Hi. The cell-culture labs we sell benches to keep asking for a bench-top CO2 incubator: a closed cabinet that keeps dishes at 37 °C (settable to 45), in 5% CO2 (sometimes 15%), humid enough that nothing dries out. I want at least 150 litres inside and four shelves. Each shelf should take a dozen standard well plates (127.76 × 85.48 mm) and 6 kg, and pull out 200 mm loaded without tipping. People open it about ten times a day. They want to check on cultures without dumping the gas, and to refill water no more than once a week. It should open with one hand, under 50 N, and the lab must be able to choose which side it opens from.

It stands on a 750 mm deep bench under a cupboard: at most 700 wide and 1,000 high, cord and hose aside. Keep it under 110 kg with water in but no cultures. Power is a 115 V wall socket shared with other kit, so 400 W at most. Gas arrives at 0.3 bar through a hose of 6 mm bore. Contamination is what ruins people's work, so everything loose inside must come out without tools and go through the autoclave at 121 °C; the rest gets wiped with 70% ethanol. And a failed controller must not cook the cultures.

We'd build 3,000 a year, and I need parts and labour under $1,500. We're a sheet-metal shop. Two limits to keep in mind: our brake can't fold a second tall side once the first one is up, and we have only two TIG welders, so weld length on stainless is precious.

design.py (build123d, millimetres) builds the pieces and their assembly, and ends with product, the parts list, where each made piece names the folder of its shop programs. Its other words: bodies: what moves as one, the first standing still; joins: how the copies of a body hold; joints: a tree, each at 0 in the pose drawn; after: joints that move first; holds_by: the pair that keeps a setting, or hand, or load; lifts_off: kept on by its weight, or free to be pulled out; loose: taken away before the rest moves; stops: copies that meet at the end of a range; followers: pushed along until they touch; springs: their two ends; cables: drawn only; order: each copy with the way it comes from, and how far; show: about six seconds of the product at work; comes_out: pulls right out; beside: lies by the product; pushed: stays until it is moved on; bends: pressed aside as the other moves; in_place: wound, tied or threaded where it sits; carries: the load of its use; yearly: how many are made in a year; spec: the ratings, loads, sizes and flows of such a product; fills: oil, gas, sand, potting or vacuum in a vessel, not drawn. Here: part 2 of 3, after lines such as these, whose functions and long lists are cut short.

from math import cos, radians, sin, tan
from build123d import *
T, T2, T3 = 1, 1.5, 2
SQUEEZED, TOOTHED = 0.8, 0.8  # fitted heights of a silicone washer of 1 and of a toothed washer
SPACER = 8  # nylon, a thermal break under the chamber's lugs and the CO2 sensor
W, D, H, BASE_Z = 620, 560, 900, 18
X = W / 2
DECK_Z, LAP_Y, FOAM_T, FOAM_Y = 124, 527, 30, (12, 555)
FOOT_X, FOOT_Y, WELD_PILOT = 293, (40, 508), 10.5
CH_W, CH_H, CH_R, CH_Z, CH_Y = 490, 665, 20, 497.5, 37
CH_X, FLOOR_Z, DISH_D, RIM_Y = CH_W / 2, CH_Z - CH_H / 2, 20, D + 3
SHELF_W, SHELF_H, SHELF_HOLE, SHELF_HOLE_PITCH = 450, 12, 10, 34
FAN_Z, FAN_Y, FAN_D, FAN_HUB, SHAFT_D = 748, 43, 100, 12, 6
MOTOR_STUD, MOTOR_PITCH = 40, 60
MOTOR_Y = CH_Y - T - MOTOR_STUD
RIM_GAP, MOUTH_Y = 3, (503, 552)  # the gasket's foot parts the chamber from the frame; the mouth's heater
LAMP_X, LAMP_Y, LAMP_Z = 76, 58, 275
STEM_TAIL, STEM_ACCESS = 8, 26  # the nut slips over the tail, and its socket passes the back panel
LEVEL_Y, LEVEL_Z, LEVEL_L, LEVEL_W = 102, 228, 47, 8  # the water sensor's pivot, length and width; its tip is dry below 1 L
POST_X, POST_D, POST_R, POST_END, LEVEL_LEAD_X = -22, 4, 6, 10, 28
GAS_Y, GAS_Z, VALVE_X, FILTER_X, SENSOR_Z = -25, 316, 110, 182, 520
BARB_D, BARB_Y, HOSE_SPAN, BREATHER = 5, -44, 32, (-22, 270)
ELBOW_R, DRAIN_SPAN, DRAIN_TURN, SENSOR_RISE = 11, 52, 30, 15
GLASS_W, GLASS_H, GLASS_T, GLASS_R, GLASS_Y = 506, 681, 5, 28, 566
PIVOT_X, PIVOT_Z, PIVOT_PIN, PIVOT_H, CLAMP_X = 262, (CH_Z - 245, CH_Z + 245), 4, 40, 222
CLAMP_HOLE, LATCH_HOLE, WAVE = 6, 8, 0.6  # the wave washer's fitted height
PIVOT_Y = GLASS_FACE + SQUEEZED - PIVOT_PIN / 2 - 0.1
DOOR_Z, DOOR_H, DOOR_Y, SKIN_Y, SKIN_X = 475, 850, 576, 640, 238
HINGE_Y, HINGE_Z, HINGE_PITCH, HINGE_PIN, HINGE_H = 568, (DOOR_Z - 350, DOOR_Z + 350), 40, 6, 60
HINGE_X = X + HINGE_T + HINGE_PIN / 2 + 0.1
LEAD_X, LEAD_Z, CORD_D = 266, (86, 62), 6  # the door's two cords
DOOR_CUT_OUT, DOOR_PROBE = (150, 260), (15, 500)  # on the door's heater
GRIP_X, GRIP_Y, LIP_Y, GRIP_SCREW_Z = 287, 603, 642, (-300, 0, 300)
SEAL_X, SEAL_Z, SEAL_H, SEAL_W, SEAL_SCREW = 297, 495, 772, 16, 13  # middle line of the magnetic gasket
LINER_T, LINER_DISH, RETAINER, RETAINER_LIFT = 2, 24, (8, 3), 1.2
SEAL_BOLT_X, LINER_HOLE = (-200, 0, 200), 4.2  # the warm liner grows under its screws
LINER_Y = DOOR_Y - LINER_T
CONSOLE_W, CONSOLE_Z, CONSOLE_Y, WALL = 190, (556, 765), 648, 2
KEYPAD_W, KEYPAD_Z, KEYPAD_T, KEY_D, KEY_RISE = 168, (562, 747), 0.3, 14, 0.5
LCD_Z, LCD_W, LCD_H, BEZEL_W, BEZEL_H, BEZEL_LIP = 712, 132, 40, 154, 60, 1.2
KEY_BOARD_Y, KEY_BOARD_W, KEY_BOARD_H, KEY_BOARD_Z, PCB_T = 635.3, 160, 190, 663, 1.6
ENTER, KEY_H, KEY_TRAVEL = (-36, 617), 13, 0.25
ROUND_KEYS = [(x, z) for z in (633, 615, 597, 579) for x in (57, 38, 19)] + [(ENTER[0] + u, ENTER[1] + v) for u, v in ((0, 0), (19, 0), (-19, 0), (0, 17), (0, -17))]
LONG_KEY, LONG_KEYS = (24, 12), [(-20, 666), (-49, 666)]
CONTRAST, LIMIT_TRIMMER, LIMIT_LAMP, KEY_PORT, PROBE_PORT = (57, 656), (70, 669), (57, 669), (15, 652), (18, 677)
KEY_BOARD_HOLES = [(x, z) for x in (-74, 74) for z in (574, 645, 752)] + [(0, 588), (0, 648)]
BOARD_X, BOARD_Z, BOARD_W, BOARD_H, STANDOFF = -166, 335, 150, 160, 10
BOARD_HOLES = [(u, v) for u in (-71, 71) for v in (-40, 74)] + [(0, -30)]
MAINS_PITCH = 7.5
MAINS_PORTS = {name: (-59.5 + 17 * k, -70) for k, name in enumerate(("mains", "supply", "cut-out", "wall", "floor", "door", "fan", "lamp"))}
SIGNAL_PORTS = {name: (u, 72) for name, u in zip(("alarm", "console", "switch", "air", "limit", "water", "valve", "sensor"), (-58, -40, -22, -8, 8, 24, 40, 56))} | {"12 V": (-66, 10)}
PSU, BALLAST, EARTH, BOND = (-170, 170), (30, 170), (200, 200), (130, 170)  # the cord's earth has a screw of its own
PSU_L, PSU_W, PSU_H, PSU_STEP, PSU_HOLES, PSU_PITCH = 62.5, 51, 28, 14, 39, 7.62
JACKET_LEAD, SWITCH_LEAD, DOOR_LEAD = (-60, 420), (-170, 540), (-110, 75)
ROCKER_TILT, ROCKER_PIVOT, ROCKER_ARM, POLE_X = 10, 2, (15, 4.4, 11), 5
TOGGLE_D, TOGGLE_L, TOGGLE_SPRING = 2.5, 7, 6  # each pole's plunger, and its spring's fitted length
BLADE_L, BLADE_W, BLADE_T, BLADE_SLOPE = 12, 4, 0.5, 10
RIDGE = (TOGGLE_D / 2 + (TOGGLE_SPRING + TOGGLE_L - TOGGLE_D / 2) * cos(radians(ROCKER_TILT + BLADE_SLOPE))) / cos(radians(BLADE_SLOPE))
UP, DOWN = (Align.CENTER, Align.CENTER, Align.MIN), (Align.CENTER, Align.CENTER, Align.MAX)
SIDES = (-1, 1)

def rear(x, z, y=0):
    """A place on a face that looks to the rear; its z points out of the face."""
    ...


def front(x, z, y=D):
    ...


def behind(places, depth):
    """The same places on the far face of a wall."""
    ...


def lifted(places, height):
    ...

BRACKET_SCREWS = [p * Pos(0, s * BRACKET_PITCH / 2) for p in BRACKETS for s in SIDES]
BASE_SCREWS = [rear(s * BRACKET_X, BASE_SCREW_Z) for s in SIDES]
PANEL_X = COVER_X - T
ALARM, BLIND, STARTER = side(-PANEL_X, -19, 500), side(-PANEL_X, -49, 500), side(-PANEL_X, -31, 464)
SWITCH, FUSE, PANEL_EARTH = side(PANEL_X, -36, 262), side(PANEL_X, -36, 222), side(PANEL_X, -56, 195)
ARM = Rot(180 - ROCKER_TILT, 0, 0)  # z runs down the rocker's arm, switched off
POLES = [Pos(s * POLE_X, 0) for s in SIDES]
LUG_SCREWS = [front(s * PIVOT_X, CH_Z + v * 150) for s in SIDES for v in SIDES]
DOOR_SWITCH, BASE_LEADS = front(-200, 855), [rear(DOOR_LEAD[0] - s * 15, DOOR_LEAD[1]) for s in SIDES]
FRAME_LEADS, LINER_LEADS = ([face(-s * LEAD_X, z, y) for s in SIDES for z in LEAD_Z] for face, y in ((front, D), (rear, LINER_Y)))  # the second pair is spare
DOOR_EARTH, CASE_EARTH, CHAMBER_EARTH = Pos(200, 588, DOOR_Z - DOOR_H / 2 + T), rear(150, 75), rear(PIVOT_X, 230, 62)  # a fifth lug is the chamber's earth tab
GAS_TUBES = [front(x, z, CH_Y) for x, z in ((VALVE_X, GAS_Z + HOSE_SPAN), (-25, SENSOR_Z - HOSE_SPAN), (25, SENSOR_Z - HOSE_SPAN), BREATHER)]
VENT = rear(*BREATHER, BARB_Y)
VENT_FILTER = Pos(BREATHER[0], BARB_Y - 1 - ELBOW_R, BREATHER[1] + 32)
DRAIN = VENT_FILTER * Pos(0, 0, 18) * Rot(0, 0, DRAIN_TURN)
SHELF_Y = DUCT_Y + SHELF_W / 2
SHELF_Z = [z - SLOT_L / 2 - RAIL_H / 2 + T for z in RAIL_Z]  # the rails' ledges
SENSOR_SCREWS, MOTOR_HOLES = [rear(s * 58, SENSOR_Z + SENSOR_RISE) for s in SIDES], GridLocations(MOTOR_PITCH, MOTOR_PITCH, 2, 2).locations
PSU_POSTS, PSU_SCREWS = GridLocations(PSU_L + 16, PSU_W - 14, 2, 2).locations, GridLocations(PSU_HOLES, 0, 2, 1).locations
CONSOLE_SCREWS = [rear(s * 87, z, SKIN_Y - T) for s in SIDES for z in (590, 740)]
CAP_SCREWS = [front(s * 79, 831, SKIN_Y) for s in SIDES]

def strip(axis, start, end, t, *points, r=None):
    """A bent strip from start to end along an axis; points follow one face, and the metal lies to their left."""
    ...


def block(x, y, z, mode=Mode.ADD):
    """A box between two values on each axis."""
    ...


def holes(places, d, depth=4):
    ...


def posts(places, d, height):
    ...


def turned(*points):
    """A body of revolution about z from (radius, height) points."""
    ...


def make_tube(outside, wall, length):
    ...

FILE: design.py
def make_door_foam():
    back = DOOR_Y + LINER_DISH + 1
    with BuildPart() as foam:
        with BuildSketch(Plane(front(0, DOOR_Z, SKIN_Y - T))):
            RectangleRounded(2 * SKIN_X - 14, DOOR_H - 6, 3)
        extrude(amount=back - SKIN_Y + T, taper=1.5)
        with BuildSketch(Plane(front(0, 702, SKIN_Y - T))):
            RectangleRounded(CONSOLE_W + 10, 284, 5)
        extrude(amount=-16, taper=3, mode=Mode.SUBTRACT)
        with BuildSketch(Plane(front(KEY_PORT[0], 360, back))):
            RectangleRounded(20, 660, 5)
        extrude(amount=SKIN_Y - T - 16 - back, taper=3, mode=Mode.SUBTRACT)  # for the console's cable and the thermistor
        with BuildSketch(Plane(front(DOOR_CUT_OUT[0], DOOR_CUT_OUT[1] - 100, back))):
            RectangleRounded(30, 250, 5)
        extrude(amount=8, taper=3, mode=Mode.SUBTRACT)  # for the cut-out and its wires
        with Locations(*lifted(CONSOLE_SCREWS, 16)):
            Cone(6, 7, SKIN_Y - T - 16 - back, align=UP, mode=Mode.SUBTRACT)  # a driver reaches the console's screws
    return foam.part


def make_seal_strip(length, screws):
    """A mitred length of the magnetic gasket along x: foot at z = 0, flange toward -y, folded walls, magnet on top."""
    half, height = SEAL_W / 2, LINER_Y - D
    outside, inside = [(half, 2.5), (5.2, 5), (7, 7.5), (5.8, 9.5), (5.8, height)], [(half - 1, 1.5), (half - 1, 2.1), (4, 4.9), (5.9, 7.5), (5, height - 5)]
    with BuildPart() as seal:
        with BuildSketch(Plane.YZ):
            Polygon((-half - 10, 0), (half, 0), *outside, *[(-u, v) for u, v in outside[::-1]], (-half, 1.5), (-half - 10, 1.5), align=None)
            Polygon(*inside, *[(-u, v) for u, v in inside[::-1]], align=None, mode=Mode.SUBTRACT)
            with Locations((0, height - 2.5)):
                Rectangle(9, 3, mode=Mode.SUBTRACT)
        extrude(amount=length / 2 + half, both=True)
        for s in SIDES:
            split(bisect_by=Plane((s * length / 2, 0, 0), z_dir=(-s, 1, 0)))
        holes([Pos(u, -SEAL_SCREW) for u in screws], 3.2)
    return seal.part


def make_seal_left():
    return make_seal_strip(SEAL_H, [SEAL_Z - DOOR_Z - v for v in GRIP_SCREW_Z])


def make_seal_right():
    return make_seal_strip(SEAL_H, [DOOR_Z + v - SEAL_Z for v in GRIP_SCREW_Z])


def make_seal_end():
    return make_seal_strip(2 * SEAL_X, SEAL_BOLT_X)


def make_retainer(length, screws):  # presses the gasket's flange on the liner
    with BuildPart() as retainer:
        Box(length, *RETAINER)
        holes([Pos(u, 0, RETAINER[1] / 2) for u in screws], 3.2)
    return retainer.part


def make_side_retainer():
    return make_retainer(SEAL_H - 2 * SEAL_SCREW + RETAINER[0], [DOOR_Z + v - SEAL_Z for v in GRIP_SCREW_Z])


def make_end_retainer():
    return make_retainer(2 * (SEAL_X - SEAL_SCREW) - RETAINER[0] - 1, SEAL_BOLT_X)


def make_shell(low, top, round_below):
    """One of the console's two shells, open toward the door."""
    with BuildPart() as shell:
        for inset, mode in ((0, Mode.ADD), (WALL, Mode.SUBTRACT)):
            with BuildSketch(Plane(front(0, (low + top) / 2, SKIN_Y))) as plan:
                Rectangle(CONSOLE_W - 2 * inset, top - low - 2 * inset)
                if round_below:
                    fillet(plan.vertices().group_by(Axis.Y)[0], round_below - inset)
            extrude(amount=CONSOLE_Y - SKIN_Y - inset, taper=1, mode=mode)
    return shell.part


def make_console():
    openings = (ROUND_KEYS, KEY_D - 2), (LONG_KEYS, LONG_KEY[1] - 2), ([LIMIT_TRIMMER, LIMIT_LAMP], 4.5), ([CONTRAST], 6.5)
    board = [rear(x, z, KEY_BOARD_Y) for x, z in KEY_BOARD_HOLES]
    with BuildPart() as console:
        add(make_shell(*CONSOLE_Z, 12))
        for places, y in ((behind(board, 0), KEY_BOARD_Y), (behind(CONSOLE_SCREWS, T), SKIN_Y)):
            with Locations(*places):
                Cone(2.8, 3.05, CONSOLE_Y - WALL - y, align=UP)
        with Locations(*behind(board, 0)):
            Cone(1.17, 1.07, CONSOLE_Y - WALL - KEY_BOARD_Y, align=UP, mode=Mode.SUBTRACT)
        holes(CONSOLE_SCREWS, 2.3, 7)
        for places, d in openings:
            holes([front(x, z, CONSOLE_Y) for x, z in places], d, WALL)
        with BuildSketch(Plane(front(0, LCD_Z, CONSOLE_Y))):
            RectangleRounded(BEZEL_W + 0.2, BEZEL_H + 0.2, 5.1)
        extrude(amount=-WALL, mode=Mode.SUBTRACT)
    return console.part


def make_console_cap():  # its tongue lies on top of the door
    with BuildPart() as cap:
        add(make_shell(CONSOLE_Z[1] + 0.3, H + 3.6, 0))
        with BuildSketch(Plane(rear(0, H + 2, SKIN_Y))) as root:
            Rectangle(CONSOLE_W, 3.2)
        extrude(amount=SKIN_Y - DOOR_Y - 4, taper=0.5)
        extrude(root.sketch, amount=SKIN_Y - CONSOLE_Y, taper=1)
        with Locations(*CAP_SCREWS):
            Cone(5, 5.3, CONSOLE_Y - SKIN_Y - 1, align=UP)
        with Locations(*lifted(CAP_SCREWS, WALL)):
            Cone(3.1, 3.3, CONSOLE_Y - SKIN_Y - WALL, align=UP, mode=Mode.SUBTRACT)
        holes(CAP_SCREWS, 3.2)
    return cap.part


def make_bezel():  # z = 0 is the console's inside
    with BuildPart() as bezel:
        with BuildSketch():
            RectangleRounded(BEZEL_W + 6, BEZEL_H + 6, 6)
        extrude(amount=-BEZEL_LIP)
        with BuildSketch():
            RectangleRounded(BEZEL_W, BEZEL_H, 5)
        extrude(amount=WALL + KEYPAD_T)
        with BuildSketch(Plane.XY.offset(1 - BEZEL_LIP)):
            RectangleRounded(LCD_W, LCD_H, 1)
        with BuildSketch(Plane.XY.offset(WALL + KEYPAD_T)):
            RectangleRounded(BEZEL_W - 4, BEZEL_H - 4, 4)
        loft(mode=Mode.SUBTRACT)
        with BuildSketch():
            RectangleRounded(LCD_W, LCD_H, 1)
        extrude(amount=-BEZEL_LIP, mode=Mode.SUBTRACT)
    return bezel.part


def on_key_board(x, z):
    return -x, z - KEY_BOARD_Z


def make_keys(level):
    with BuildPart() as keys:
        with BuildSketch(Plane.XY.offset(level)):
            with Locations(*[on_key_board(*p) for p in ROUND_KEYS]):
                Circle(KEY_D / 2)
            with Locations(*[on_key_board(*p) for p in LONG_KEYS]):
                RectangleRounded(*LONG_KEY, 2)
        extrude(amount=KEY_RISE, taper=45)
    return keys.part


def make_keypad():  # a film with embossed keys; its adhesive stops 2 short of each, so that the key gives lightly
    with BuildPart() as keypad:
        with BuildSketch():
            with Locations(on_key_board(0, sum(KEYPAD_Z) / 2)):
                RectangleRounded(KEYPAD_W, KEYPAD_Z[1] - KEYPAD_Z[0], 7)
            with Locations(on_key_board(0, LCD_Z)):
                RectangleRounded(BEZEL_W + 0.4, BEZEL_H + 0.4, 5.2, mode=Mode.SUBTRACT)
        extrude(amount=KEYPAD_T)
        holes([Pos(on_key_board(*CONTRAST))], 7)
        holes([Pos(on_key_board(*p)) for p in (LIMIT_TRIMMER, LIMIT_LAMP)], 4.5)
        add(make_keys(KEYPAD_T))
        add(make_keys(0), mode=Mode.SUBTRACT)
    return keypad.part


def make_board(w, h, places):
    with BuildPart() as board:
        with BuildSketch():
            RectangleRounded(w, h, 2)
        extrude(amount=PCB_T)
        holes([Pos(u, v) for u, v in places], 3.2)
    return board.part


def make_key_board():
    with BuildPart() as board:
        add(make_board(KEY_BOARD_W, KEY_BOARD_H, [on_key_board(*p) for p in KEY_BOARD_HOLES]))
        holes([Pos(on_key_board(*CONTRAST)) * Pos(-0.5, s * 4.4) for s in SIDES], 2)  # for the potentiometer's lugs
    return board.part


def make_control_board():
    return make_board(BOARD_W, BOARD_H, BOARD_HOLES)


# Bought parts
def make_pan_screw(d, length, head, height, point=0.5):
    with BuildPart() as screw:
        add(turned((0, -length), (d / 2 - point * 0.45, -length), (d / 2, -length + point), (d / 2, 0), (head / 2, 0), (head / 2, 0.45 * height), (0.3 * head, height), (0, height)))
        with Locations((0, 0, height)):
            Box(0.5 * head, 0.12 * head, height, mode=Mode.SUBTRACT)
            Box(0.12 * head, 0.5 * head, height, mode=Mode.SUBTRACT)
    return screw.part


def make_nut(d, flats, height):
    with BuildPart() as nut:
        with BuildSketch():
            RegularPolygon(flats / 2, 6, major_radius=False)
        extrude(amount=height)
        Hole(d / 2)
    return nut.part


def make_lock_nut(d, flats, height, overall):
    with BuildPart() as nut:
        add(make_nut(d, flats, height))
        add(make_washer(d, flats - 0.5, overall))
    return nut.part


def make_bolt():
    with BuildPart() as bolt:
        add(make_nut(4, 8, 3.5))
        posts([Pos(0, 0, -10)], 5, 13.5)
    return bolt.part


def make_washer(bore, outside, t):
    return make_tube(outside, (outside - bore) / 2, t)


def make_clinch_nut(d, shank, body, height=2):
    return turned((d / 2, -0.9), (shank / 2, -0.9), (shank / 2, 0), (body / 2, 0), (body / 2, height), (d / 2, height))


def make_e_clip(groove, outside, t):
    with BuildPart() as clip:
        add(make_washer(groove, outside, t))
        block((0, outside), (-0.4 * groove, 0.4 * groove), (0, t), Mode.SUBTRACT)
    return clip.part


def make_snap_in(hole, wall, head, height, depth, bore=0):
    """A round part that snaps into a panel, whose face is z = 0."""
    r = hole / 2 - 0.05
    return turned((bore / 2, height), (0.4 * head, height), (head / 2, 0.4 * height), (head / 2, 0), (r, 0), (r, -wall), (r + 0.5, -wall - 0.3), (r - 0.2, -wall - 2.5), (r - 0.2, -depth), (bore / 2, -depth))


def make_keyed(part, flats):
    """A snap-in fitting with two flats behind its head."""
    with BuildPart() as fitting:
        add(part)
        for s in SIDES:
            block((-20, 20), (s * (flats / 2 - 0.05), s * 20), (-40, 0), Mode.SUBTRACT)
    return fitting.part


def make_weld_nut():
    with BuildPart() as nut:
        add(make_nut(8, 14, 6.5))
        with Locations((0, 0, -0.9)):
            add(make_washer(8, WELD_PILOT - 0.1, 0.9))
    return nut.part


def make_motor_stud():
    return turned((0, 0), (4, 0), (4, MOTOR_STUD), (2, MOTOR_STUD), (2, MOTOR_STUD - 10), (0, MOTOR_STUD - 10))


def make_clamp_sleeve():  # lines the glass, and sets the pad's squeeze
    r, low = CLAMP_HOLE / 2 - 0.05, -GLASS_T - SQUEEZED
    return turned((2.05, low), (r, low), (r, 0), (6, 0), (6, 1), (2.05, 1))


def make_mouth_heater():
    with BuildPart() as band:
        with BuildSketch(Plane(front(0, CH_Z, MOUTH_Y[0]))):
            RectangleRounded(CH_W + 2 * T + 1, CH_H + 2 * T + 1, CH_R + T + 0.5)
            RectangleRounded(CH_W + 2 * T, CH_H + 2 * T, CH_R + T, mode=Mode.SUBTRACT)
        extrude(amount=MOUTH_Y[1] - MOUTH_Y[0])
        with Locations(*LUG_SCREWS):
            Box(40, 44, 70, mode=Mode.SUBTRACT)
    return band.part


def make_water_sensor():  # hangs from its eye, with the prism down
    r = LEVEL_W / 2
    with BuildPart() as sensor:
        add(turned((0, -LEVEL_L), (r, r - LEVEL_L), (r, -3), (0, -3)))
        Cylinder(5.5, LEVEL_W + 2, rotation=(0, 90, 0))
        holes([Rot(0, 90, 0)], POST_D + 0.3, LEVEL_W)
    return sensor.part


def make_contrast_pot():
    with BuildPart() as pot:
        Box(12, 9.8, 6.8, align=UP)
        Hole(3.05)
    return pot.part


def make_shaft_seal():
    lip = SHAFT_D / 2 - 0.3
    return turned((lip, 2), (8, 2), (9, 0.8), (9, 0), (6.2, 0), (6.2, -T), (6.8, -T - 0.3), (5.8, -5), (4.5, -5), (4.5, 0.6), (lip, 1.2))


def make_starter_socket():
    with BuildPart() as socket:
        add(make_keyed(make_snap_in(24, T, 26, 0.8, 22), 23))
        holes([Location()], 21, 16)
    return socket.part


def make_foot():
    with BuildPart() as foot:
        add(turned((0, -BASE_Z), (13, -BASE_Z), (14, 1 - BASE_Z), (14, 4 - BASE_Z), (8, 7 - BASE_Z), (4, 7 - BASE_Z), (4, 16), (0, 16)))
        with Locations((0, 0, 7 - BASE_Z)):
            add(make_nut(7, 13, 5))
    return foot.part


def make_unit(w, h, depth, pitch, drop=0):
    """A cased unit on a foot plate with two screw holes."""
    with BuildPart() as unit:
        with Locations((0, drop)):
            Box(w, h, depth, align=UP)
            Box(2 * pitch + 12, min(h, 20), T2, align=UP)
        holes([Pos(s * pitch, drop) for s in SIDES], 4.5)
    return unit.part


def make_power_supply():
    with BuildPart() as supply:
        Box(PSU_L, PSU_W, PSU_H, align=UP)
        block((PSU_L / 2 - PSU_STEP, PSU_L), (-PSU_W, PSU_W), (15, PSU_H), Mode.SUBTRACT)  # terminals
        holes(PSU_SCREWS, 3, 3)
    return supply.part


def make_motor():
    with BuildPart() as motor:
        Box(MOTOR_PITCH + 12, MOTOR_PITCH + 12, T2, align=UP)
        holes(MOTOR_HOLES, 4.2)
        Cylinder(34, 42, align=UP)
        fillet(motor.edges().group_by(Axis.Z)[-1], 5)
        Hole(SHAFT_D / 2 + 0.04, 36)
    return motor.part


def make_motor_shaft():
    seat, r = MOTOR_Y - FAN_Y, SHAFT_D / 2
    tip = seat - FAN_HUB - 1
    with BuildPart() as shaft:
        add(turned((0, tip), (r - 0.8, tip), (r, tip + 1), (r, 35), (0, 35)))
        block((-SHAFT_D, 0.5 - r), (-SHAFT_D, SHAFT_D), (tip, seat), Mode.SUBTRACT)
    return shaft.part


def make_sensor():
    with BuildPart() as sensor:
        add(make_unit(100, 56, 24, 58, SENSOR_RISE))
        posts([Pos(s * 25, 0) for s in SIDES], BARB_D, -BARB_Y - SPACER)
        holes([Pos(s * 25, 0, -BARB_Y - SPACER) for s in SIDES], 2.5, 25)
    return sensor.part


def make_valve():
    axis = Pos(0, 0, -GAS_Y) * Rot(0, 90, 0)
    with BuildPart() as valve:
        block((-34, 10), (-12, 12), (0, 34))
        block((-14, -2), (-25, 25), (0, T2))
        posts([Location()], BARB_D, -BARB_Y)
        posts([axis], BARB_D, 22)
        holes([Pos(-8, s * 19) for s in SIDES], 4.5)
        holes([axis * Pos(0, 0, 14), Pos(0, 0, -BARB_Y - 9)], 2.5, 10)
        holes([axis], 9, 4)
        holes([axis * Pos(0, 0, -10)], 6.1, 7.5)
    return valve.part


def make_plunger():
    with BuildPart() as plunger:
        posts([Pos(-16, 0, -GAS_Y) * Rot(0, 90, 0)], 6, 20)
    return plunger.part


def make_filter():
    r = BARB_D / 2
    return turned((1.25, -18), (r, -18), (r, -6), (15, -3), (15, 3), (r, 6), (r, 18), (1.25, 18))


def make_hose(radius, turn, tail):
    """It is pushed 10 onto a barb whose tip is z = 0, bends toward +y, and runs on straight."""
    with BuildPart() as hose:
        with BuildLine(Plane.YZ) as path:
            start = Line((0, -10), (0, 1))
            bend = JernArc(start @ 1, start % 1, radius, -turn)
            Line(bend @ 1, bend @ 1 + (bend % 1) * tail)
        with BuildSketch(Plane.XY.offset(-10)):
            Circle(4)
            Circle(BARB_D / 2 - 0.25, mode=Mode.SUBTRACT)
        sweep(path=path.wire())
    return hose.part


def make_stem(d, length):
    """A sealed fitting whose M10 stem passes the chamber's back wall into the bay."""
    return turned((0, -CH_Y - 8), (STEM_TAIL / 2, -CH_Y - 8), (STEM_TAIL / 2, -13), (5, -12), (5, SQUEEZED), (9, SQUEEZED), (9, 3), (d / 2, 3), (d / 2, length), (0, length))


def make_sensor_gland():
    with BuildPart() as gland:
        add(make_stem(12, 8))
        Hole(1.5)
    return gland.part


def make_lamp_holder():
    with BuildPart() as holder:
        add(make_stem(14, LAMP_Y - CH_Y + 8))
        block((-8, 8), (-3.6, 3.6), (LAMP_Y - CH_Y - 1.2, LAMP_Y), Mode.SUBTRACT)
    return holder.part


def make_lamp():
    with BuildPart() as lamp:
        Cylinder(8, 2 * LAMP_X - 16, rotation=(0, 90, 0))
        with Locations((0, -2.4), (0, 2.4)):
            Cylinder(1.2, 2 * LAMP_X, rotation=(0, 90, 0))
    return lamp.part


def make_snap_block(w, h, depth):
    """The part of a rectangular fitting that snaps into a 1 mm panel."""
    with BuildPart() as body:
        with BuildSketch(Plane.YZ):
            half = [(h / 2 - 0.05, 0), (h / 2 - 0.05, -T), (h / 2 + 0.5, -T - 0.3), (h / 2 - 0.3, -4), (h / 2 - 0.3, -depth)]
            Polygon(*[(-u, v) for u, v in half], *half[::-1], align=None)
        extrude(amount=w / 2 - 0.1, both=True)
    return body.part


def make_alarm_terminal():
    with BuildPart() as terminal:
        add(make_snap_block(10, 30, 10))
        Box(14, 33, 6, align=UP)
        with GridLocations(0, 8, 1, 5):
            Box(14, 1, 14, align=UP)
        posts(GridLocations(0, 8, 1, 4).locations, 5.5, 9)
    return terminal.part


def make_switch_body():
    (w, t, depth), tilt, slope = ROCKER_ARM, radians(ROCKER_TILT), radians(BLADE_SLOPE)
    x, neck, floor, rib = w / 2 + 0.5, t / 2 / cos(tilt), -16, 0.4
    with BuildPart() as body:
        add(make_snap_block(22, 19.2, 18))
        Box(24, 21, 2, align=UP)
        block((-9.6, 9.6), (-8, 8), (-5.5, 2), Mode.SUBTRACT)
        Cylinder(ROCKER_PIVOT / 2 + 0.04, 21, rotation=(0, 90, 0), mode=Mode.SUBTRACT)
        with BuildSketch(Plane.YZ):  # these walls stop the rocker's arm both ways
            Polygon((neck, 0), (-neck, 0), *[(s * (neck + depth * tan(tilt)), -depth) for s in SIDES], align=None)
        extrude(amount=x, both=True, mode=Mode.SUBTRACT)
        block((-x, x), (-BLADE_L / 2 - 0.2, BLADE_L / 2 + 0.2), (floor, -depth), Mode.SUBTRACT)
        block((-x, x), (-rib, rib), (floor, -RIDGE - BLADE_T / cos(slope) - rib * tan(slope)))  # carries the blades
    return body.part


def make_rocker():
    with BuildPart() as rocker:
        with BuildSketch(Plane.YZ):
            Circle(7.8)
            Polygon((-8, -3), (8, -3), (8, 2), (0, 2), (-8, 5), align=None, mode=Mode.INTERSECT)
        extrude(amount=9.55, both=True)
        Cylinder(ROCKER_PIVOT / 2, 20.8, rotation=(0, 90, 0))
        with Locations(ARM):
            Box(*ROCKER_ARM, align=UP)
        with Locations(*[p * ARM for p in POLES]):
            Cylinder(TOGGLE_D / 2 + 0.05, ROCKER_ARM[2], align=UP, mode=Mode.SUBTRACT)
    return rocker.part


def make_rocker_plunger():  # z = 0 bears on its spring
    with BuildPart() as plunger:
        Cylinder(TOGGLE_D / 2, TOGGLE_L - TOGGLE_D / 2, align=UP)
        with Locations((0, 0, TOGGLE_L - TOGGLE_D / 2)):
            Sphere(TOGGLE_D / 2)
    return plunger.part


def make_contact_blade():  # it tips as the plunger crosses its rib; drawn still, one flank as it lies off and one as on
    low = -RIDGE - BLADE_L / 2 * tan(radians(BLADE_SLOPE))
    return strip("x", -BLADE_W / 2, BLADE_W / 2, BLADE_T, (BLADE_L / 2, low), (0, -RIDGE), (-BLADE_L / 2, low))


def make_gland():
    with BuildPart() as gland:
        rings = [(10 - 0.5 * k - cut, 18 + 7 * k + v) for k in range(6) for cut, v in ((0, 0), (0, 4), (2.5, 4), (2.5, 7))]
        add(turned((4, -9), (8, -9), (8, 0), (9, 0), (9, 18), *rings, (7, 60), (6.5, 68), (4, 68)))
        add(make_nut(8, 20, 16))
    return gland.part


def make_mains_plug():
    with BuildPart() as plug:
        with BuildSketch():
            RectangleRounded(26, 27, 8)
        extrude(amount=26)
        posts([Location()], 12, 46)
        with Locations((-6.35, 5), (6.35, 5)):
            Box(1.5, 6.35, 17.5, align=DOWN)
        posts([Pos(0, -6.9, -20.6)], 4.75, 20.6)
    return plug.part


def make_slab(w, h, t):
    with BuildPart() as slab:
        Box(w, h, t, align=UP)
    return slab.part


def make_key_switch():
    with BuildPart() as switch:
        Box(6, 6, 3.6, align=UP)
        holes([Pos(0, 0, 3.6)], 3.6, 1.6 + KEY_TRAVEL)
    return switch.part


def make_key_stem():
    return turned((0, 0), (1.75, 0), (1.75, KEY_H - 2), (0, KEY_H - 2))


def make_magnet(length):  # cut with the gasket's mitres
    with BuildPart() as magnet:
        with BuildSketch():
            Trapezoid(length + 9, 9, 45, rotation=180)
        extrude(amount=3)
    return magnet.part


def make_culture_plate():  # SBS plate, six wells
    with BuildPart() as plate:
        with BuildSketch():
            RectangleRounded(127.76, 85.48, 3)
        extrude(amount=2.41)
        with BuildSketch():
            RectangleRounded(124, 82, 2)
        extrude(amount=20)
        holes([p * Pos(0, 0, 20) for p in GridLocations(39.1, 39.1, 3, 2)], 35, 17.5)
    return plate.part


# Where the repeated pieces stand
FOAM_MID = sum(FOAM_Y) / 2
HINGES = [Pos(HINGE_X, HINGE_Y, z) for z in HINGE_Z]
PIVOTS = [Pos(PIVOT_X, PIVOT_Y, z) for z in PIVOT_Z]
SEALS = [rear(x, SEAL_Z + z, LINER_Y) * Rot(0, 0, turn) for x, z, turn in ((SEAL_X, 0, -90), (-SEAL_X, 0, 90), (0, SEAL_H / 2, 0), (0, -SEAL_H / 2, 180))]
RETAINERS = lifted([SEALS[0] * Pos(0, -SEAL_SCREW) * Rot(0, 0, 180), *[p * Pos(0, -SEAL_SCREW) for p in SEALS[1:]]], RETAINER_LIFT + RETAINER[1] / 2)
RAIL_ENDS = Pos(0, 0, H), Pos(0, 0, H - DOOR_H) * Rot(0, 180, 0)  # turned over, each cap shuts the other rail's foot
HOSE_L = 52
HOSES = [Pos(x, GAS_Y, GAS_Z) * Rot(0, 90, 0) for x in (FILTER_X + 8, VALVE_X + 12)]
LOOPS = [rear(VALVE_X, GAS_Z, BARB_Y), *[rear(p.position.X, p.position.Z, BARB_Y) for p in GAS_TUBES[1:3]]]
VENT_CLIPS = [VENT * Pos(0, 0, -8), VENT_FILTER * Pos(0, 0, -15), DRAIN * Pos(0, 0, -8)]
LEVEL = Pos(0, LEVEL_Y, LEVEL_Z)
ROOF_Z, FOIL_Y = FLOOR_Z + CH_H + T, DOOR_Y + LINER_DISH + 1
PSU_BASE = rear(*PSU, T2 - STANDOFF - T3)
EARTH_SCREWS = [rear(*EARTH), rear(*BOND), CASE_EARTH, CHAMBER_EARTH]
PLUG = Pos(X + 70, 330, 13.5) * Rot(90, 0, 0)
CASE_BOLTS = lifted(BRACKET_SCREWS, T3) + BASE_SCREWS
SHELVES = range(1, len(SHELF_Z) + 1)
PLATE = (0, SHELF_Y + 150, SHELF_Z[2] + SHELF_H)
DOOR_OPEN, GLASS_OPEN = 175, 170


# Wiring
# The cores end in ring terminals and plugs, which are not drawn
# A stop is a point, or a point and the way the wire runs there.
PX, NX, PY, NY, PZ, NZ = [1, 0, 0], [-1, 0, 0], [0, 1, 0], [0, -1, 0], [0, 0, 1], [0, 0, -1]
PAD_Y, LOOM_Y, JACKET_Y, STEM_Y = T2 - STANDOFF - PCB_T, -50, 31, -8
CORD_END = (PANEL_X - 12, -36, 160)

(MAINS_IN, MAINS_OUT), (SIGNAL_IN, SIGNAL_OUT) = DOOR_CABLES = [((p.position.X, -25, 110), (225, 594, z)) for p, z in zip(BASE_LEADS, LEAD_Z)]
CORES = "red", "blue", "yellow", "orange", "violet"


def wire(colour, *stops, d=1.6, door_from=99):
    """The stops from door_from on move with the door."""
    spots = [Vector(s[0] if len(s) == 2 else s) for s in stops]
    ways = [s[1] if len(s) == 2 else (spots[min(k + 1, len(stops) - 1)] - spots[max(k - 1, 0)]).normalized() for k, s in enumerate(stops)]
    return {"d": d, "finish": f"{colour} rubber", "through": [["door" if k >= door_from else "cabinet", list(p), [round(v, 2) for v in way]] for k, (p, way) in enumerate(zip(spots, ways))]}


def pad(port, pole, poles=2):
    """A wire's first stops: out of a plug on the control board, or down out of a terminal's mouth."""
    (u, v), pitch = (MAINS_PORTS | SIGNAL_PORTS)[port], MAINS_PITCH if port in MAINS_PORTS else 2.5
    x, z = BOARD_X + u + (pole - (poles - 1) / 2) * pitch, BOARD_Z + v
    return [((x, PAD_Y - 4, z - 4), NZ), ((x, PAD_Y - 15, z - 18), NY), (x, PAD_Y - 30, z - 14)] if port in MAINS_PORTS else [((x, PAD_Y - 2, z), NY)]


def leads(port, *stops, poles=2, apart=(2, 0, 0)):
    """One wire from each pole of a port, side by side through the stops."""
    def moved(stop, by):
        return (tuple(Vector(stop[0]) + by), stop[1]) if len(stop) == 2 else tuple(Vector(stop) + by)
    colours = ("black", "white") if port in MAINS_PORTS else CORES
    return [wire(colours[k], *pad(port, k, poles), *[moved(s, Vector(apart) * (k - (poles - 1) / 2)) for s in stops]) for k in range(poles)]


def into_jacket(lane, grommet=JACKET_LEAD):
    x, z = grommet[0], grommet[1] + 1.2 * lane
    return (x - 20, LOOM_Y, z - 30), ((x, -10, z), PY), ((x, JACKET_Y - 6, z), PY)


def door_cable(k):
    """Gripped at the base and in the door. It crosses the gap straight, and the opening door draws its slack out of the plinth."""
    def through(bush, *steps):
        return [(tuple(bush.position + (0, v, 0)), PY) for v in steps]
    (start, end), z = DOOR_CABLES[k], LEAD_Z[k]
    return wire("grey", (start, NZ), *through(BASE_LEADS[k], -3, 20), (-100, 380, z), (130, 300, z), *through(FRAME_LEADS[k], -90, 1), *through(LINER_LEADS[k], -1, 7), (end, NX), d=CORD_D, door_from=7)


def switch_tag(pole, v):
    return PANEL_X - 18, -41 + 10 * pole, SWITCH.position.Z + v


def supply_tag(k):
    return tuple((PSU_BASE * Pos(PSU_L / 2, k * PSU_PITCH, 12)).position), NX


def earth_tag(place, angle):
    """Under a screw's toothed washer."""
    return tuple((place * Rot(0, 0, angle) * Pos(4, 0, TOOTHED)).position)


def lamp_tag(s, u):
    return s * LAMP_X + u, STEM_Y, LAMP_Z


CABLES = [
    wire("dark grey", (tuple((PLUG * Pos(0, 0, 46)).position), NY), ((X + 75, 150, 4), NY), (X + 75, 10, 50), ((PANEL_X + 70, -36, 160), NX), (CORD_END, NX), d=8),
    wire("black", (CORD_END, NX), (205, -40, 195), ((PANEL_X - 32, -36, FUSE.position.Z), PX)),
    wire("black", ((PANEL_X - 26, -36, FUSE.position.Z + 5.8), PZ), (222, -41, 248), (switch_tag(0, -5), PX)),
    wire("white", (CORD_END, NX), (195, -28, 215), (switch_tag(1, -5), PX)),
    wire("green", (CORD_END, NX), (215, -20, 175), (earth_tag(rear(*EARTH), -90), PY)),
    wire("green", (earth_tag(rear(*BOND), 30), NY), (215, -50, 190), (earth_tag(*behind([PANEL_EARTH], T), 90), PX)),
    wire("green", (earth_tag(rear(*BOND), -45), NY), (145, -20, 120), (earth_tag(CASE_EARTH, 90), PY)),
    wire("green", (earth_tag(rear(*BOND), 180), NY), (60, -45, 140), (-90, -35, 160), supply_tag(0)),
    wire("green", (earth_tag(rear(*BOND), 90), NY), (60, LOOM_Y, 290), (30, LOOM_Y, 380), *into_jacket(0), (-20, JACKET_Y, 400), (200, JACKET_Y, 260), (258, 36, 238), (earth_tag(CHAMBER_EARTH, 90), PY)),
    *[wire(colour, *pad("mains", k), (-170, LOOM_Y - 5, 250 + 3 * k), (150, LOOM_Y, 255 + 3 * k), (switch_tag(k, 5), PX)) for k, colour in enumerate(("black", "white"))],
    *leads("supply", (-170, -40, 225), (-120, -30, 200), supply_tag(1.5), apart=(0, 0, PSU_PITCH)),
    *leads("12 V", (-240, -35, 300), (-235, -35, 150), (-170, -30, 125), (-120, -25, 140), supply_tag(-1.5), apart=(0, 0, PSU_PITCH)),
    *leads("cut-out", *into_jacket(2), (-30, JACKET_Y, 425), (120, JACKET_Y, 450), (150, JACKET_Y, 800), (160, 50, 842), ((CH_X - 60, 135, ROOF_Z + 3), PY)),
    *leads("wall", *into_jacket(1.5), (-70, JACKET_Y, 450), (-120, JACKET_Y, 800), (-110, 50, 842), ((-110, 110, ROOF_Z + 0.5), PY)),
    *leads("wall", *into_jacket(-1.5), (-75, JACKET_Y, 450), (-125, JACKET_Y, 800), (-100, 50, 845), (-100, 440, 845), ((-100, MOUTH_Y[0], ROOF_Z + 0.5), PY)),
    *[lead for s in SIDES for lead in leads("wall", *into_jacket(s), (-60 + s * 30, JACKET_Y, 415), (s * 235, JACKET_Y, 415), (s * 258, 60, 415), ((s * (CH_X + 2), 120, 415), PY), apart=(1, 0, 2))],
    *leads("floor", *into_jacket(-2), (-45, JACKET_Y, 380), (-40, JACKET_Y, 180), (-40, 45, 159), ((-40, 75, FLOOR_Z - 2), PY)),
    *leads("switch", *into_jacket(0, SWITCH_LEAD), (-175, JACKET_Y, 570), (-200, JACKET_Y, 800), (-200, 70, 850), ((-200, D - 25, 855), PY)),
    *leads("fan", (-100, LOOM_Y, 320), (-95, LOOM_Y, 650), ((0, MOTOR_Y - 20, FAN_Z - 34), PZ)),
    wire("black", *pad("lamp", 0), (-50, -35, 230), ((BALLAST[0] - 20, -15, BALLAST[1] + 18), NZ)),
    wire("black", ((BALLAST[0] + 20, -15, BALLAST[1] + 18), PZ), (70, -30, 235), (lamp_tag(1, 2.4), PY)),
    wire("white", *pad("lamp", 1), (-82, -35, 270), (lamp_tag(-1, -2.4), PY)),
    *[wire("grey", (lamp_tag(s, -2.4 * s), NY), (s * 65 - 25, LOOM_Y - 5, 375), (-190, LOOM_Y - 5, 450 + 5 * s), ((22 - PANEL_X, -31, STARTER.position.Z + 6 * s), NX)) for s in SIDES],
    *leads("air", (-150, -35, 500), (-95, -30, 620), ((-80, STEM_Y, 640), PY)),
    *leads("limit", (-120, -35, 500), (-90, -30, 600), (60, -30, 615), ((80, STEM_Y, 640), PY)),
    *leads("water", (-60, -42, 390), (15, -40, 370), (25, -40, 270), ((LEVEL_LEAD_X, STEM_Y - 15, LEVEL_Z), PY), poles=3, apart=(1, 0, 0)),
    {"d": 3, "finish": "white rubber", "through": [*[["cabinet", [LEVEL_LEAD_X, y, LEVEL_Z], PY] for y in (STEM_Y - 15, CH_Y + 8)], ["cabinet", [LEVEL_LEAD_X / 2, 72, LEVEL_Z + 4], [-0.7, 0.7, 0]], ["water sensor", [0, LEVEL_Y - 5, LEVEL_Z + 2], PY]]},
    *leads("valve", (-60, -42, 380), ((VALVE_X - 34, -17, GAS_Z), PX), apart=(0, 0, 4)),
    *leads("sensor", (-75, -30, 435), ((-45, -4, SENSOR_Z - 66), PZ), ((-45, -4, SENSOR_Z - 42), PZ), ((-45, -16, SENSOR_Z + SENSOR_RISE - 28), PZ), poles=3),
    *leads("alarm", (-220, -25, 470), ((10 - PANEL_X, -19, ALARM.position.Z), NX), poles=3, apart=(0, 0, 8)),
    # Two sheathed cables run to the door: its heater and earth, and the console
    door_cable(0), door_cable(1),
    *leads("door", (-100, -35, 215), (MAINS_IN, NZ)), wire("green", (earth_tag(CASE_EARTH, 180), NY), (100, -30, 100), (-20, -30, 130), (MAINS_IN, NZ)),
    wire("black", (MAINS_OUT, NX), ((DOOR_CUT_OUT[0] + 4, FOIL_Y + 3, 130), PZ), ((DOOR_CUT_OUT[0] + 4, FOIL_Y + 2, DOOR_CUT_OUT[1] - 15), PZ), door_from=0),
    wire("black", ((DOOR_CUT_OUT[0] - 4, FOIL_Y + 2, DOOR_CUT_OUT[1] - 15), NZ), (DOOR_CUT_OUT[0] - 6, FOIL_Y + 4, 190), ((DOOR_CUT_OUT[0] - 8, FOIL_Y, SEAL_Z - 320), NY), door_from=0),
    wire("white", (MAINS_OUT, NX), (180, 596, 120), ((180, FOIL_Y - 0.5, SEAL_Z - 324), PZ), door_from=0),
    wire("green", (MAINS_OUT, NX), (earth_tag(DOOR_EARTH, 0), NZ), door_from=0),
    *leads("console", (-190, LOOM_Y - 15, 350), (-130, LOOM_Y - 15, 200), (SIGNAL_IN, NZ), poles=5, apart=(1, 0, 0)),
    *[wire(colour, (SIGNAL_OUT, NX), (50, 592, 85), ((KEY_PORT[0] + u, 612, 140), PZ), ((KEY_PORT[0] + u, 612, 620), PZ), ((KEY_PORT[0] + u, KEY_BOARD_Y - PCB_T, KEY_PORT[1]), PY), door_from=0)
      for u, colour in zip((-5, -2.5, 0, 2.5, 5), CORES)],
    *[wire(colour, ((DOOR_PROBE[0] + u, FOIL_Y + 2, DOOR_PROBE[1] + 10), PZ), ((PROBE_PORT[0] + u, 606, 650), PZ), ((PROBE_PORT[0] + u, KEY_BOARD_Y - PCB_T, PROBE_PORT[1]), PY), door_from=0)
      for u, colour in zip((-1.25, 1.25), CORES)],
]


def copies(name, last, first=1):
    return [f"{name}-{k}" for k in range(first, last + 1)]


def made(material, finish, *names, **more):
    return {name: {"folder": name.lower().replace(" ", "_"), "material": material, "finish": finish, **more} for name in names}


def bought(name, material, finish, grams, **more):
    return {"bought": name, "material": material, "finish": finish, "grams": grams, **more}


def thread(male, d, pitch, start, end):
    return {"threads": [{"male": male, "d": d, "pitch": pitch, "from": [0, 0, start], "to": [0, 0, end]}]}


def joined(names, to, how):
    """Each of names to one copy, or to its own partner in a list."""
    return [[a, b, how] for a, b in zip(names, [to] * len(names) if isinstance(to, str) else to)]


def put(names, way=None, travel=30):
    return {"put": [names] if isinstance(names, str) else names, **({"from": way, "travel": travel} if way else {})}


def led(name, *moves):
    return {"put": [name], "path": list(moves)}


def group(name, way, travel, *steps):
    return [{"group": name, "steps": list(steps)}, put("@" + name, way, travel)]


def act(name, joint, end, grip, place, by, curve):
    return {"act": name, "joint": joint, "from": 0, "to": end, "grip": grip, "at": place, "hold": "Case-1", "by": by, "curve": curve, "source": "worked"}


STEEL, STAINLESS = "galvanised steel DX51D", "stainless steel 304"
IVORY, BLUE_GREY, GREY = "#d9dbd2 paint", "#8fa1ad paint", "#a3a4a8 plastic"
STEM = thread(True, 10, 1.5, -1, -12)
MOTOR_NAME, VALVE_NAME = "shaded-pole fan motor 115 V 8 W, 1500 rpm, thermally protected, shaft 6 x 60 with flat", "solenoid gas valve 2/2, 12 V 2 W, shut at rest, 5 mm barbs"
SWITCH_NAME = "rocker switch 21 x 24, 2-pole, 250 V 6 A, 3 N; plunger springs 0.5 N/mm, free length 9"
DOOR_SWITCH_NAME, POT_NAME = "plunger door switch 12 V 0.1 A", "board potentiometer 10k, 9 mm, upright, shaft 6 x 20"
KEY_NAME = "tactile switch 6 x 6 x 13, 1 N, 12 V 50 mA"
SWITCH_INSIDE = copies("Rocker spring", 2) + copies("Rocker plunger", 2) + copies("Contact blade", 2)
SHELL, OUT = ["Case-1", "Side panel-1"], [0, 620, 0]

product = {
    "name": "CO2 cell culture incubator, 170 L",
    "yearly": 3000,
    "pieces": {
        **made(STEEL, IVORY, "Case", "Side panel", "Front frame", "Deck", "Rear cover", "Step plate", "Hatch", "Door skin"),
        **made(STEEL, BLUE_GREY, "Base", "Back panel", "Wall bracket", "Blanking plate"),
        **made(STEEL, "#c3c8d2 paint", "Connection panel", "Supply panel"),
        **made(STEEL, "zinc steel", "Power plate"),
        **made("foam", "#e6d9a8 plastic", "Side foam", "End foam", "Back foam", "Door foam", "Sensor hood"),  # rigid polyurethane
        **made(STAINLESS, "stainless steel", "Chamber", "Chamber back", "Chamber lug", "Port tube", "Gas tube", "Hanger", "Seat", "Duct pin", "Upright", "Shelf rail", "Shelf",
               "Duct", "Fan cover", "Pan cover", "Pan", "Glass leaf", "Pivot bracket", "Pivot pin", "Keeper", "Hinge leaf", "Door leaf", "Hinge pin", "Sensor post"),
        **made("brass C360", "brass", "Gas nipple", **thread(True, 10, 1, -10, -2)),
        **made("rubber EPDM", "black rubber", "Port ring"),
        **made("silicone", "#d8dde0 rubber", "Port stopper", "Inner gasket", "Glass pad"),
        **made("PP", "white plastic", "Fan"),
        **made("soda-lime glass", "clear", "Glass"),  # toughened after drilling
        **made("acetal (POM)", "black plastic", "Latch bush", "Latch knob"),
        **made("aluminium 6063-T6", "aluminium", "Grip rail", "Side retainer", "End retainer"),
        **made("ABS", GREY, "Left cap", "Right cap", "Console", "Console cap"),
        **made("ABS", "#4a4c50 plastic", "Bezel"),
        **made("ABS", "#e4e4de plastic", "Door liner"),
        **made("TPE", "#c9c8d0 rubber", "Seal left", "Seal right", "Seal end"),
        **made("PET", "#b0aeac plastic", "Keypad"),
        **made("FR4", "green", "Control board", "Key board"),
        "Foot": bought("levelling foot M8 x 27, steel base 28", "steel", "zinc steel", 42, **thread(True, 8, 1.25, -6, 16)),
        "Foot nut": bought("weld nut M8 DIN 929", "mild steel S235", "steel", 6, **thread(False, 8, 1.25, -0.9, 6.5)),
        "Side plug": bought("nylon trim plug 5 mm", "PA6", "#e8e8d8 plastic", 0.3),  # its shank is ribbed
        "Big plug": bought("hole plug 12 mm, head 20", "PA6", "white plastic", 0.8),
        "Grommet": bought("snap-in cable grommet 12 x 8", "rubber", "black rubber", 0.6),
        "Blind grommet": bought("blind rubber grommet for a 20 mm hole", "rubber", "black rubber", 2),
        "Cord bush": bought("snap-in strain relief bush, round hole 12, round cord 6", "PA6", "black plastic", 0.8),
        "Cord guide": bought("smooth snap bushing 12 x 8", "PA6", "black plastic", 0.6),
        "Lead plug": bought("hole plug 12 mm, head 17", "PA6", "white plastic", 0.7),
        "Stem grommet": bought("snap-in grommet 26 x 8", "rubber", "black rubber", 3),
        "Spacer": bought("nylon spacer 4.3 x 12 x 8", "PA6", "white plastic", 0.9),
        "Clamp sleeve": bought("nylon flanged sleeve M4, 5.9 x 5.8, flange 12", "PA6", "white plastic", 0.2),
        "Motor stud": bought("tapped weld stud 8 x 40, M4", STAINLESS, "stainless steel", 15, **thread(False, 4, 0.7, MOTOR_STUD, MOTOR_STUD - 9)),  # set in a jig that centres on the seal's hole
        "Wave washer": bought("wave spring washer 10.2 x 15, 25 N at 0.6", "stainless spring steel 301", "stainless steel", 0.2, flexible=True),
        "Post clip": bought("push-on retaining washer 4 mm", "stainless spring steel 301", "stainless steel", 0.1),
        "Stem seal": bought("silicone sealing washer 10 x 18 x 1", "silicone", "white rubber", 0.2),
        "Bush seal": bought("silicone sealing washer 8 x 30 x 1", "silicone", "white rubber", 0.8),
        "Fan clip": bought("spring ring clip for a 12 mm hub, 4 wide", "stainless spring steel 301", "stainless steel", 0.6),
        "Shaft seal": bought("snap-in shaft seal 6 x 12, silicone with PTFE lip", "silicone", "white rubber", 1),
        "Wall heater": bought("foil heater 115 V 55 W, 390 x 540", "aluminium", "aluminium", 120),
        "Roof heater": bought("foil heater 115 V 35 W, 400 x 390", "aluminium", "aluminium", 90),
        "Mouth heater": bought("foil heater band 115 V 35 W, 49 x 2280", "aluminium", "aluminium", 65, flexible=True),
        "Floor heater": bought("foil heater 115 V 55 W, 250 x 380", "aluminium", "aluminium", 60),
        "Door heater": bought("foil heater 115 V 60 W, 440 x 640", "aluminium", "aluminium", 150),
        "Cut-out": bought("bimetal thermal cut-out 60 C, opens when hot, 250 V 5 A", "steel", "steel", 4),
        "Door cut-out": bought("bimetal thermal cut-out 55 C, opens when hot, 250 V 5 A", "steel", "steel", 4),
        "Door probe": bought("surface thermistor 10k, double insulated", "PBT-GF30", "black plastic", 1),
        "Lamp holder": bought("sealed G5 lamp holder with clip and M10 stem", "PBT-GF30", "white plastic", 12, **STEM),
        "UV lamp": bought("UV-C lamp G4T5, 4 W, 253.7 nm", "quartz glass", "clear", 18),
        "Probe": bought("thermistor probe 10k in sealed stainless sleeve, M10", STAINLESS, "stainless steel", 20, **STEM),
        "Water sensor": bought("optical prism water level sensor 5 V, sealed, 8 x 47, with eye", "PSU", "white plastic", 6),
        "Sensor gland": bought("sealed lead-through for a 3 mm cable, M10", "PSU", "white plastic", 5, **STEM),
        "Motor": bought(MOTOR_NAME, "steel", "zinc steel", 480),
        "Motor shaft": bought(MOTOR_NAME, STAINLESS, "stainless steel", 20),
        "CO2 sensor": bought("infrared CO2 sensor 0 to 20 %, 12 V 6 W, heated to 45 C, with sampling pump and filters", "aluminium", "aluminium", 260),
        "Power supply": bought("enclosed power supply 12 V 15 W, 1.3 A, 62.5 x 51 x 28", "aluminium", "aluminium", 130,
                               threads=[{"male": False, "d": 3, "pitch": 0.5, "from": [p.position.X, 0, 0], "to": [p.position.X, 0, 2]} for p in PSU_SCREWS]),
        "Ballast": bought("choke ballast 115 V for a 4 W lamp", "steel", "black paint", 280),
        "Valve": bought(VALVE_NAME, "PPS-GF40", "black plastic", 70),
        "Valve plunger": bought(VALVE_NAME, "stainless steel 430", "steel", 5),
        "Gas filter": bought("inline gas filter 0.3 micron, 5 mm barbs", "PP", "white plastic", 6),
        "Hose": bought("silicone hose 4.5 x 8, 52 long", "silicone", "white rubber", 2),
        "Hose loop": bought("silicone hose 4.5 x 8, 72 long", "silicone", "white rubber", 3),
        "Vent hose": bought("silicone hose 4.5 x 8, 41 long", "silicone", "white rubber", 2),
        "Drain hose": bought("silicone hose 4.5 x 8, 370 long", "silicone", "white rubber", 15),
        "Hose clip": bought("spring hose clip 8 mm", "spring steel", "zinc steel", 1),
        "Alarm terminal": bought("feed-through barrier terminal, 4 poles, 30 V 2 A", "PBT-GF30 V0", "black plastic", 12),
        "Starter socket": bought("snap-in socket for a glow starter", "PBT-GF30 V0", "black plastic", 8),
        "Starter": bought("glow starter FG-1P", "aluminium", "aluminium", 6),
        "Mains switch": bought(SWITCH_NAME, "PA6", "black plastic", 6),
        "Rocker": bought(SWITCH_NAME, "PA6", "black plastic", 1),
        "Rocker plunger": bought(SWITCH_NAME, "PA6", "white plastic", 0.04),
        "Rocker spring": bought(SWITCH_NAME, "spring steel", "steel", 0.03),
        "Contact blade": bought(SWITCH_NAME, "brass C260", "brass", 0.2),
        "Fuse holder": bought("panel fuse holder with fuse 5 x 20, T4A 250 V", "PBT-GF30 V0", "black plastic", 8),
        "Gland": bought("cable gland M16 x 1.5 with spiral bend guard", "PA6", "#aab2ba plastic", 14, **thread(True, 16, 1.5, 0, -9)),
        "Mains plug": bought("moulded earthed mains plug 125 V 10 A (5-15P) on its cord", "PVC", "dark grey plastic", 30),
        "Door switch": bought(DOOR_SWITCH_NAME, "PA6", "white plastic", 5),
        "Door switch pin": bought(DOOR_SWITCH_NAME, "acetal (POM)", "white plastic", 1),
        "Side magnet": bought("flexible ferrite magnet strip 9 x 3, 781 long", "rubber", "black", 75),
        "End magnet": bought("flexible ferrite magnet strip 9 x 3, 603 long", "rubber", "black", 57),
        "Display": bought("chip-on-glass graphic LCD 240 x 64 with backlight and holder, 144 x 52 x 9, 5 V 0.5 W", "glass", "#2f5cf0 plastic", 70),
        "Contrast pot": bought(POT_NAME, "PA6", "black plastic", 1),
        "Contrast knob": bought(POT_NAME, "PA6", "black plastic", 0.5),
        "Key switch": bought(KEY_NAME, "PA6", "black plastic", 0.3),  # the enter key; the board carries the others, which move alike but have no joint
        "Key stem": bought(KEY_NAME, "PA6", "black plastic", 0.05),
        "Culture plate": bought("SBS culture plate, 6 wells", "PS", "clear", 60, prop=True),
        **{name: bought("toothed lock washer M4 DIN 6798", "spring steel", "zinc steel", 0.3) for name in ("Earth washer", "Panel washer", "Unit washer")},  # they lock and earth
        **{name: {"bought": size, "material": STAINLESS, "finish": "stainless steel"} for name, size in (
            ("Clamp screw", "ISO7045 M4x16"), ("Clamp nut", "ISO10511 M4"), ("Latch screw", "ISO7045 M5x25"), ("Latch nut", "ISO7040 M5"), ("Lug screw", "ISO7045 M4x16"), ("Sensor screw", "ISO7045 M4x16"))},
        "Clamp washer": bought("large washer M4 ISO 7093", STAINLESS, "stainless steel", 0.8),
        "Latch plate": bought("penny washer 5.3 x 30 x 1.5", STAINLESS, "stainless steel", 8),
        "Latch washer": bought("large washer M5 ISO 7093", STAINLESS, "stainless steel", 1.5),
        **{name: {"bought": size} for size, names in {
            "ISO7045 M3x4": ("Power screw",), "ISO7045 M3x6": ("Blank screw", "Board screw"), "ISO7045 M5x10": ("Hinge screw", "Rail screw"),
            "ISO7045 M4x8": ("Spare screw", "Deck screw", "Panel screw", "Unit screw", "Earth screw", "Pivot screw", "Keeper screw", "Cover screw", "Hatch screw"),
            "TAPPING 2.9x6.5": ("Key board screw", "Console screw", "Cap screw"), "TAPPING 2.9x13": ("Seal screw",), "TAPPING 4.2x9.5": ("Grip screw",),
            "ISO4017 M5x10": ("Case bolt",), "ISO7089 M5": ("Case washer",), "STANDOFF M3x10": ("Standoff",),
            "CLINCH M5": ("Hinge nut", "Rail nut", "Case nut"), "CLINCH M4": ("Frame nut", "Deck nut", "Base nut", "Hatch nut"), "CLINCH M3": ("Blank nut",),
            "ISO4032 M4": ("Earth nut",), "ISO7045 M3x12": ("Seal bolt",), "ISO10511 M3": ("Seal nut",),
            "ISO4035 M8": ("Lock nut",), "ISO4035 M10": ("Stem nut",), "ISO4035 M10x1": ("Nipple nut",), "ISO4035 M16x1.5": ("Gland nut",), "DIN6799 5": ("Hinge clip",), "DIN6799 3.2": ("Pivot clip",),
            "NYLON M6": ("Hinge washer",)}.items() for name in names},
    },
    "bodies": {
        "cabinet": ["Case-1"],
        "door": ["Door skin-1", "Door liner-1", "Door foam-1", "Door heater-1", "Door cut-out-1", "Door probe-1", *copies("Left cap", 2), *copies("Right cap", 2), "Console-1", "Console cap-1", "Bezel-1", "Keypad-1", "Key board-1",
                 "Display-1", "Contrast pot-1", "Key switch-1", "Seal left-1", "Seal right-1", *copies("Cord bush", 4, 3), *copies("Lead plug", 4, 3), "Earth screw-5", "Earth washer-5", "Earth nut-1",
                 *copies("Door leaf", 2), *copies("Seal end", 2), *copies("Side retainer", 2), *copies("End retainer", 2), *copies("Side magnet", 2),
                 *copies("End magnet", 2), *copies("Grip rail", 2), *copies("Rail nut", 8), *copies("Rail screw", 8), *copies("Grip screw", 6),
                 *copies("Seal screw", 6), *copies("Seal bolt", 6), *copies("Seal nut", 6), *copies("Key board screw", 8), *copies("Console screw", 4), *copies("Cap screw", 2)],
        "glass": ["Glass-1", *copies("Bush seal", 2), "Latch bush-1", "Wave washer-1", "Latch washer-1", "Latch screw-1", "Latch plate-1", "Latch nut-1", *copies("Glass leaf", 2), *copies("Glass pad", 2),
                  *copies("Clamp screw", 4), *copies("Clamp sleeve", 4), *copies("Clamp washer", 4), *copies("Clamp nut", 4)],
        "latch": ["Latch knob-1"], "pan": ["Pan-1"], "water sensor": ["Water sensor-1"], "plate": ["Culture plate-1"], "fan": ["Motor shaft-1", "Fan-1", "Fan clip-1"], "stopper": ["Port stopper-1"],
        "plunger": ["Valve plunger-1"], "rocker": ["Rocker-1", *copies("Rocker spring", 2)], "switch pin": ["Door switch pin-1"], "contrast": ["Contrast knob-1"], "key": ["Key stem-1"],
        **{f"shelf {k}": [f"Shelf-{k}"] for k in SHELVES}, **{f"rocker plunger {k}": [f"Rocker plunger-{k}"] for k in (1, 2)},
    },
    "joins": [
        ["Side panel-1", "Case-1", "weld"], *[[a, b, "weld"] for a in ("Deck-1", "Front frame-1", "Base-1") for b in SHELL],  # spot welds
        ["Base-1", "Front frame-1", "weld"],  # stitched from below
        ["Step plate-1", "Rear cover-1", "weld"], *joined(copies("Foot nut", 4), "Base-1", "weld"),
        *joined(["Chamber back-1", *copies("Chamber lug", 5), *copies("Hanger", 8), *copies("Seat", 4)], "Chamber-1", "weld"),  # TIG seams and spot welds
        *[["Chamber back-1", name, "weld"] for name in ("Port tube-1", *copies("Gas tube", 4), *copies("Duct pin", 4), *copies("Motor stud", 4), "Sensor post-1")],
        *joined(copies("Post clip", 2), "Sensor post-1", "press"),
        *joined(copies("Hinge nut", 8) + copies("Frame nut", 12), "Front frame-1", "press"), *joined(copies("Deck nut", 2), "Deck-1", "press"),
        *joined(copies("Case nut", 8), ["Case-1"] * 4 + ["Side panel-1"] * 4, "press"), ["Base nut-1", "Base-1", "press"],
        *joined(copies("Hatch nut", 2), "Rear cover-1", "press"), *joined(copies("Blank nut", 4), "Connection panel-1", "press"),
        *joined(copies("Standoff", 9), "Back panel-1", "press"), *joined(copies("Rail nut", 8), ["Grip rail-1"] * 4 + ["Grip rail-2"] * 4, "press"),
        *joined(copies("Side plug", 6), copies("Hinge nut", 4) + ["Case-1"] * 2, "press"), *joined(copies("Big plug", 2), SHELL, "snap"),
        *joined(copies("Side foam", 2), SHELL, "glue"), *joined(copies("End foam", 4, 3), "Case-1", "glue"), *joined(copies("End foam", 2), "Deck-1", "glue"), ["Back foam-1", "Back panel-1", "glue"],
        ["Sensor hood-1", "Back panel-1", "glue"],  # taped
        *joined(copies("Spacer", 4), copies("Chamber lug", 4), "glue"),  # until their screws are in
        *joined([*copies("Wall heater", 2), "Floor heater-1", "Roof heater-1", "Mouth heater-1"], "Chamber-1", "glue"), ["Cut-out-1", "Roof heater-1", "glue"],
        *joined(copies("Grommet", 2) + copies("Stem grommet", 5), "Back panel-1", "snap"), *joined(copies("Cord bush", 2), "Base-1", "snap"),
        *joined(copies("Cord guide", 2) + copies("Lead plug", 2), "Front frame-1", "snap"), *joined(copies("Cord bush", 4, 3) + copies("Lead plug", 4, 3), "Door liner-1", "snap"),
        ["Shaft seal-1", "Chamber back-1", "snap"], ["Door switch-1", "Front frame-1", "snap"],
        *joined(["Alarm terminal-1", "Blind grommet-1", "Starter socket-1"], "Connection panel-1", "snap"), *joined(["Mains switch-1", "Fuse holder-1"], "Supply panel-1", "snap"),
        ["Starter-1", "Starter socket-1", "press"],  # a bayonet
        *joined(copies("Lamp holder", 2), "UV lamp-1", "clamp"), ["Fan-1", "Motor shaft-1", "press"], ["Fan clip-1", "Fan-1", "clamp"],  # the fan pulls off its flat for cleaning
        *joined(["Port ring-1", "Port stopper-2"], "Port tube-1", "press"), ["Inner gasket-1", "Chamber-1", "press"], ["Inner gasket-1", "Front frame-1", "snap"],  # this stopper and the gasket pull off by hand
        *joined(["Hose-1", "Hose-1", "Hose-2", "Hose-2"], ["Gas nipple-1", "Gas filter-1", "Gas filter-1", "Valve-1"], "press"),
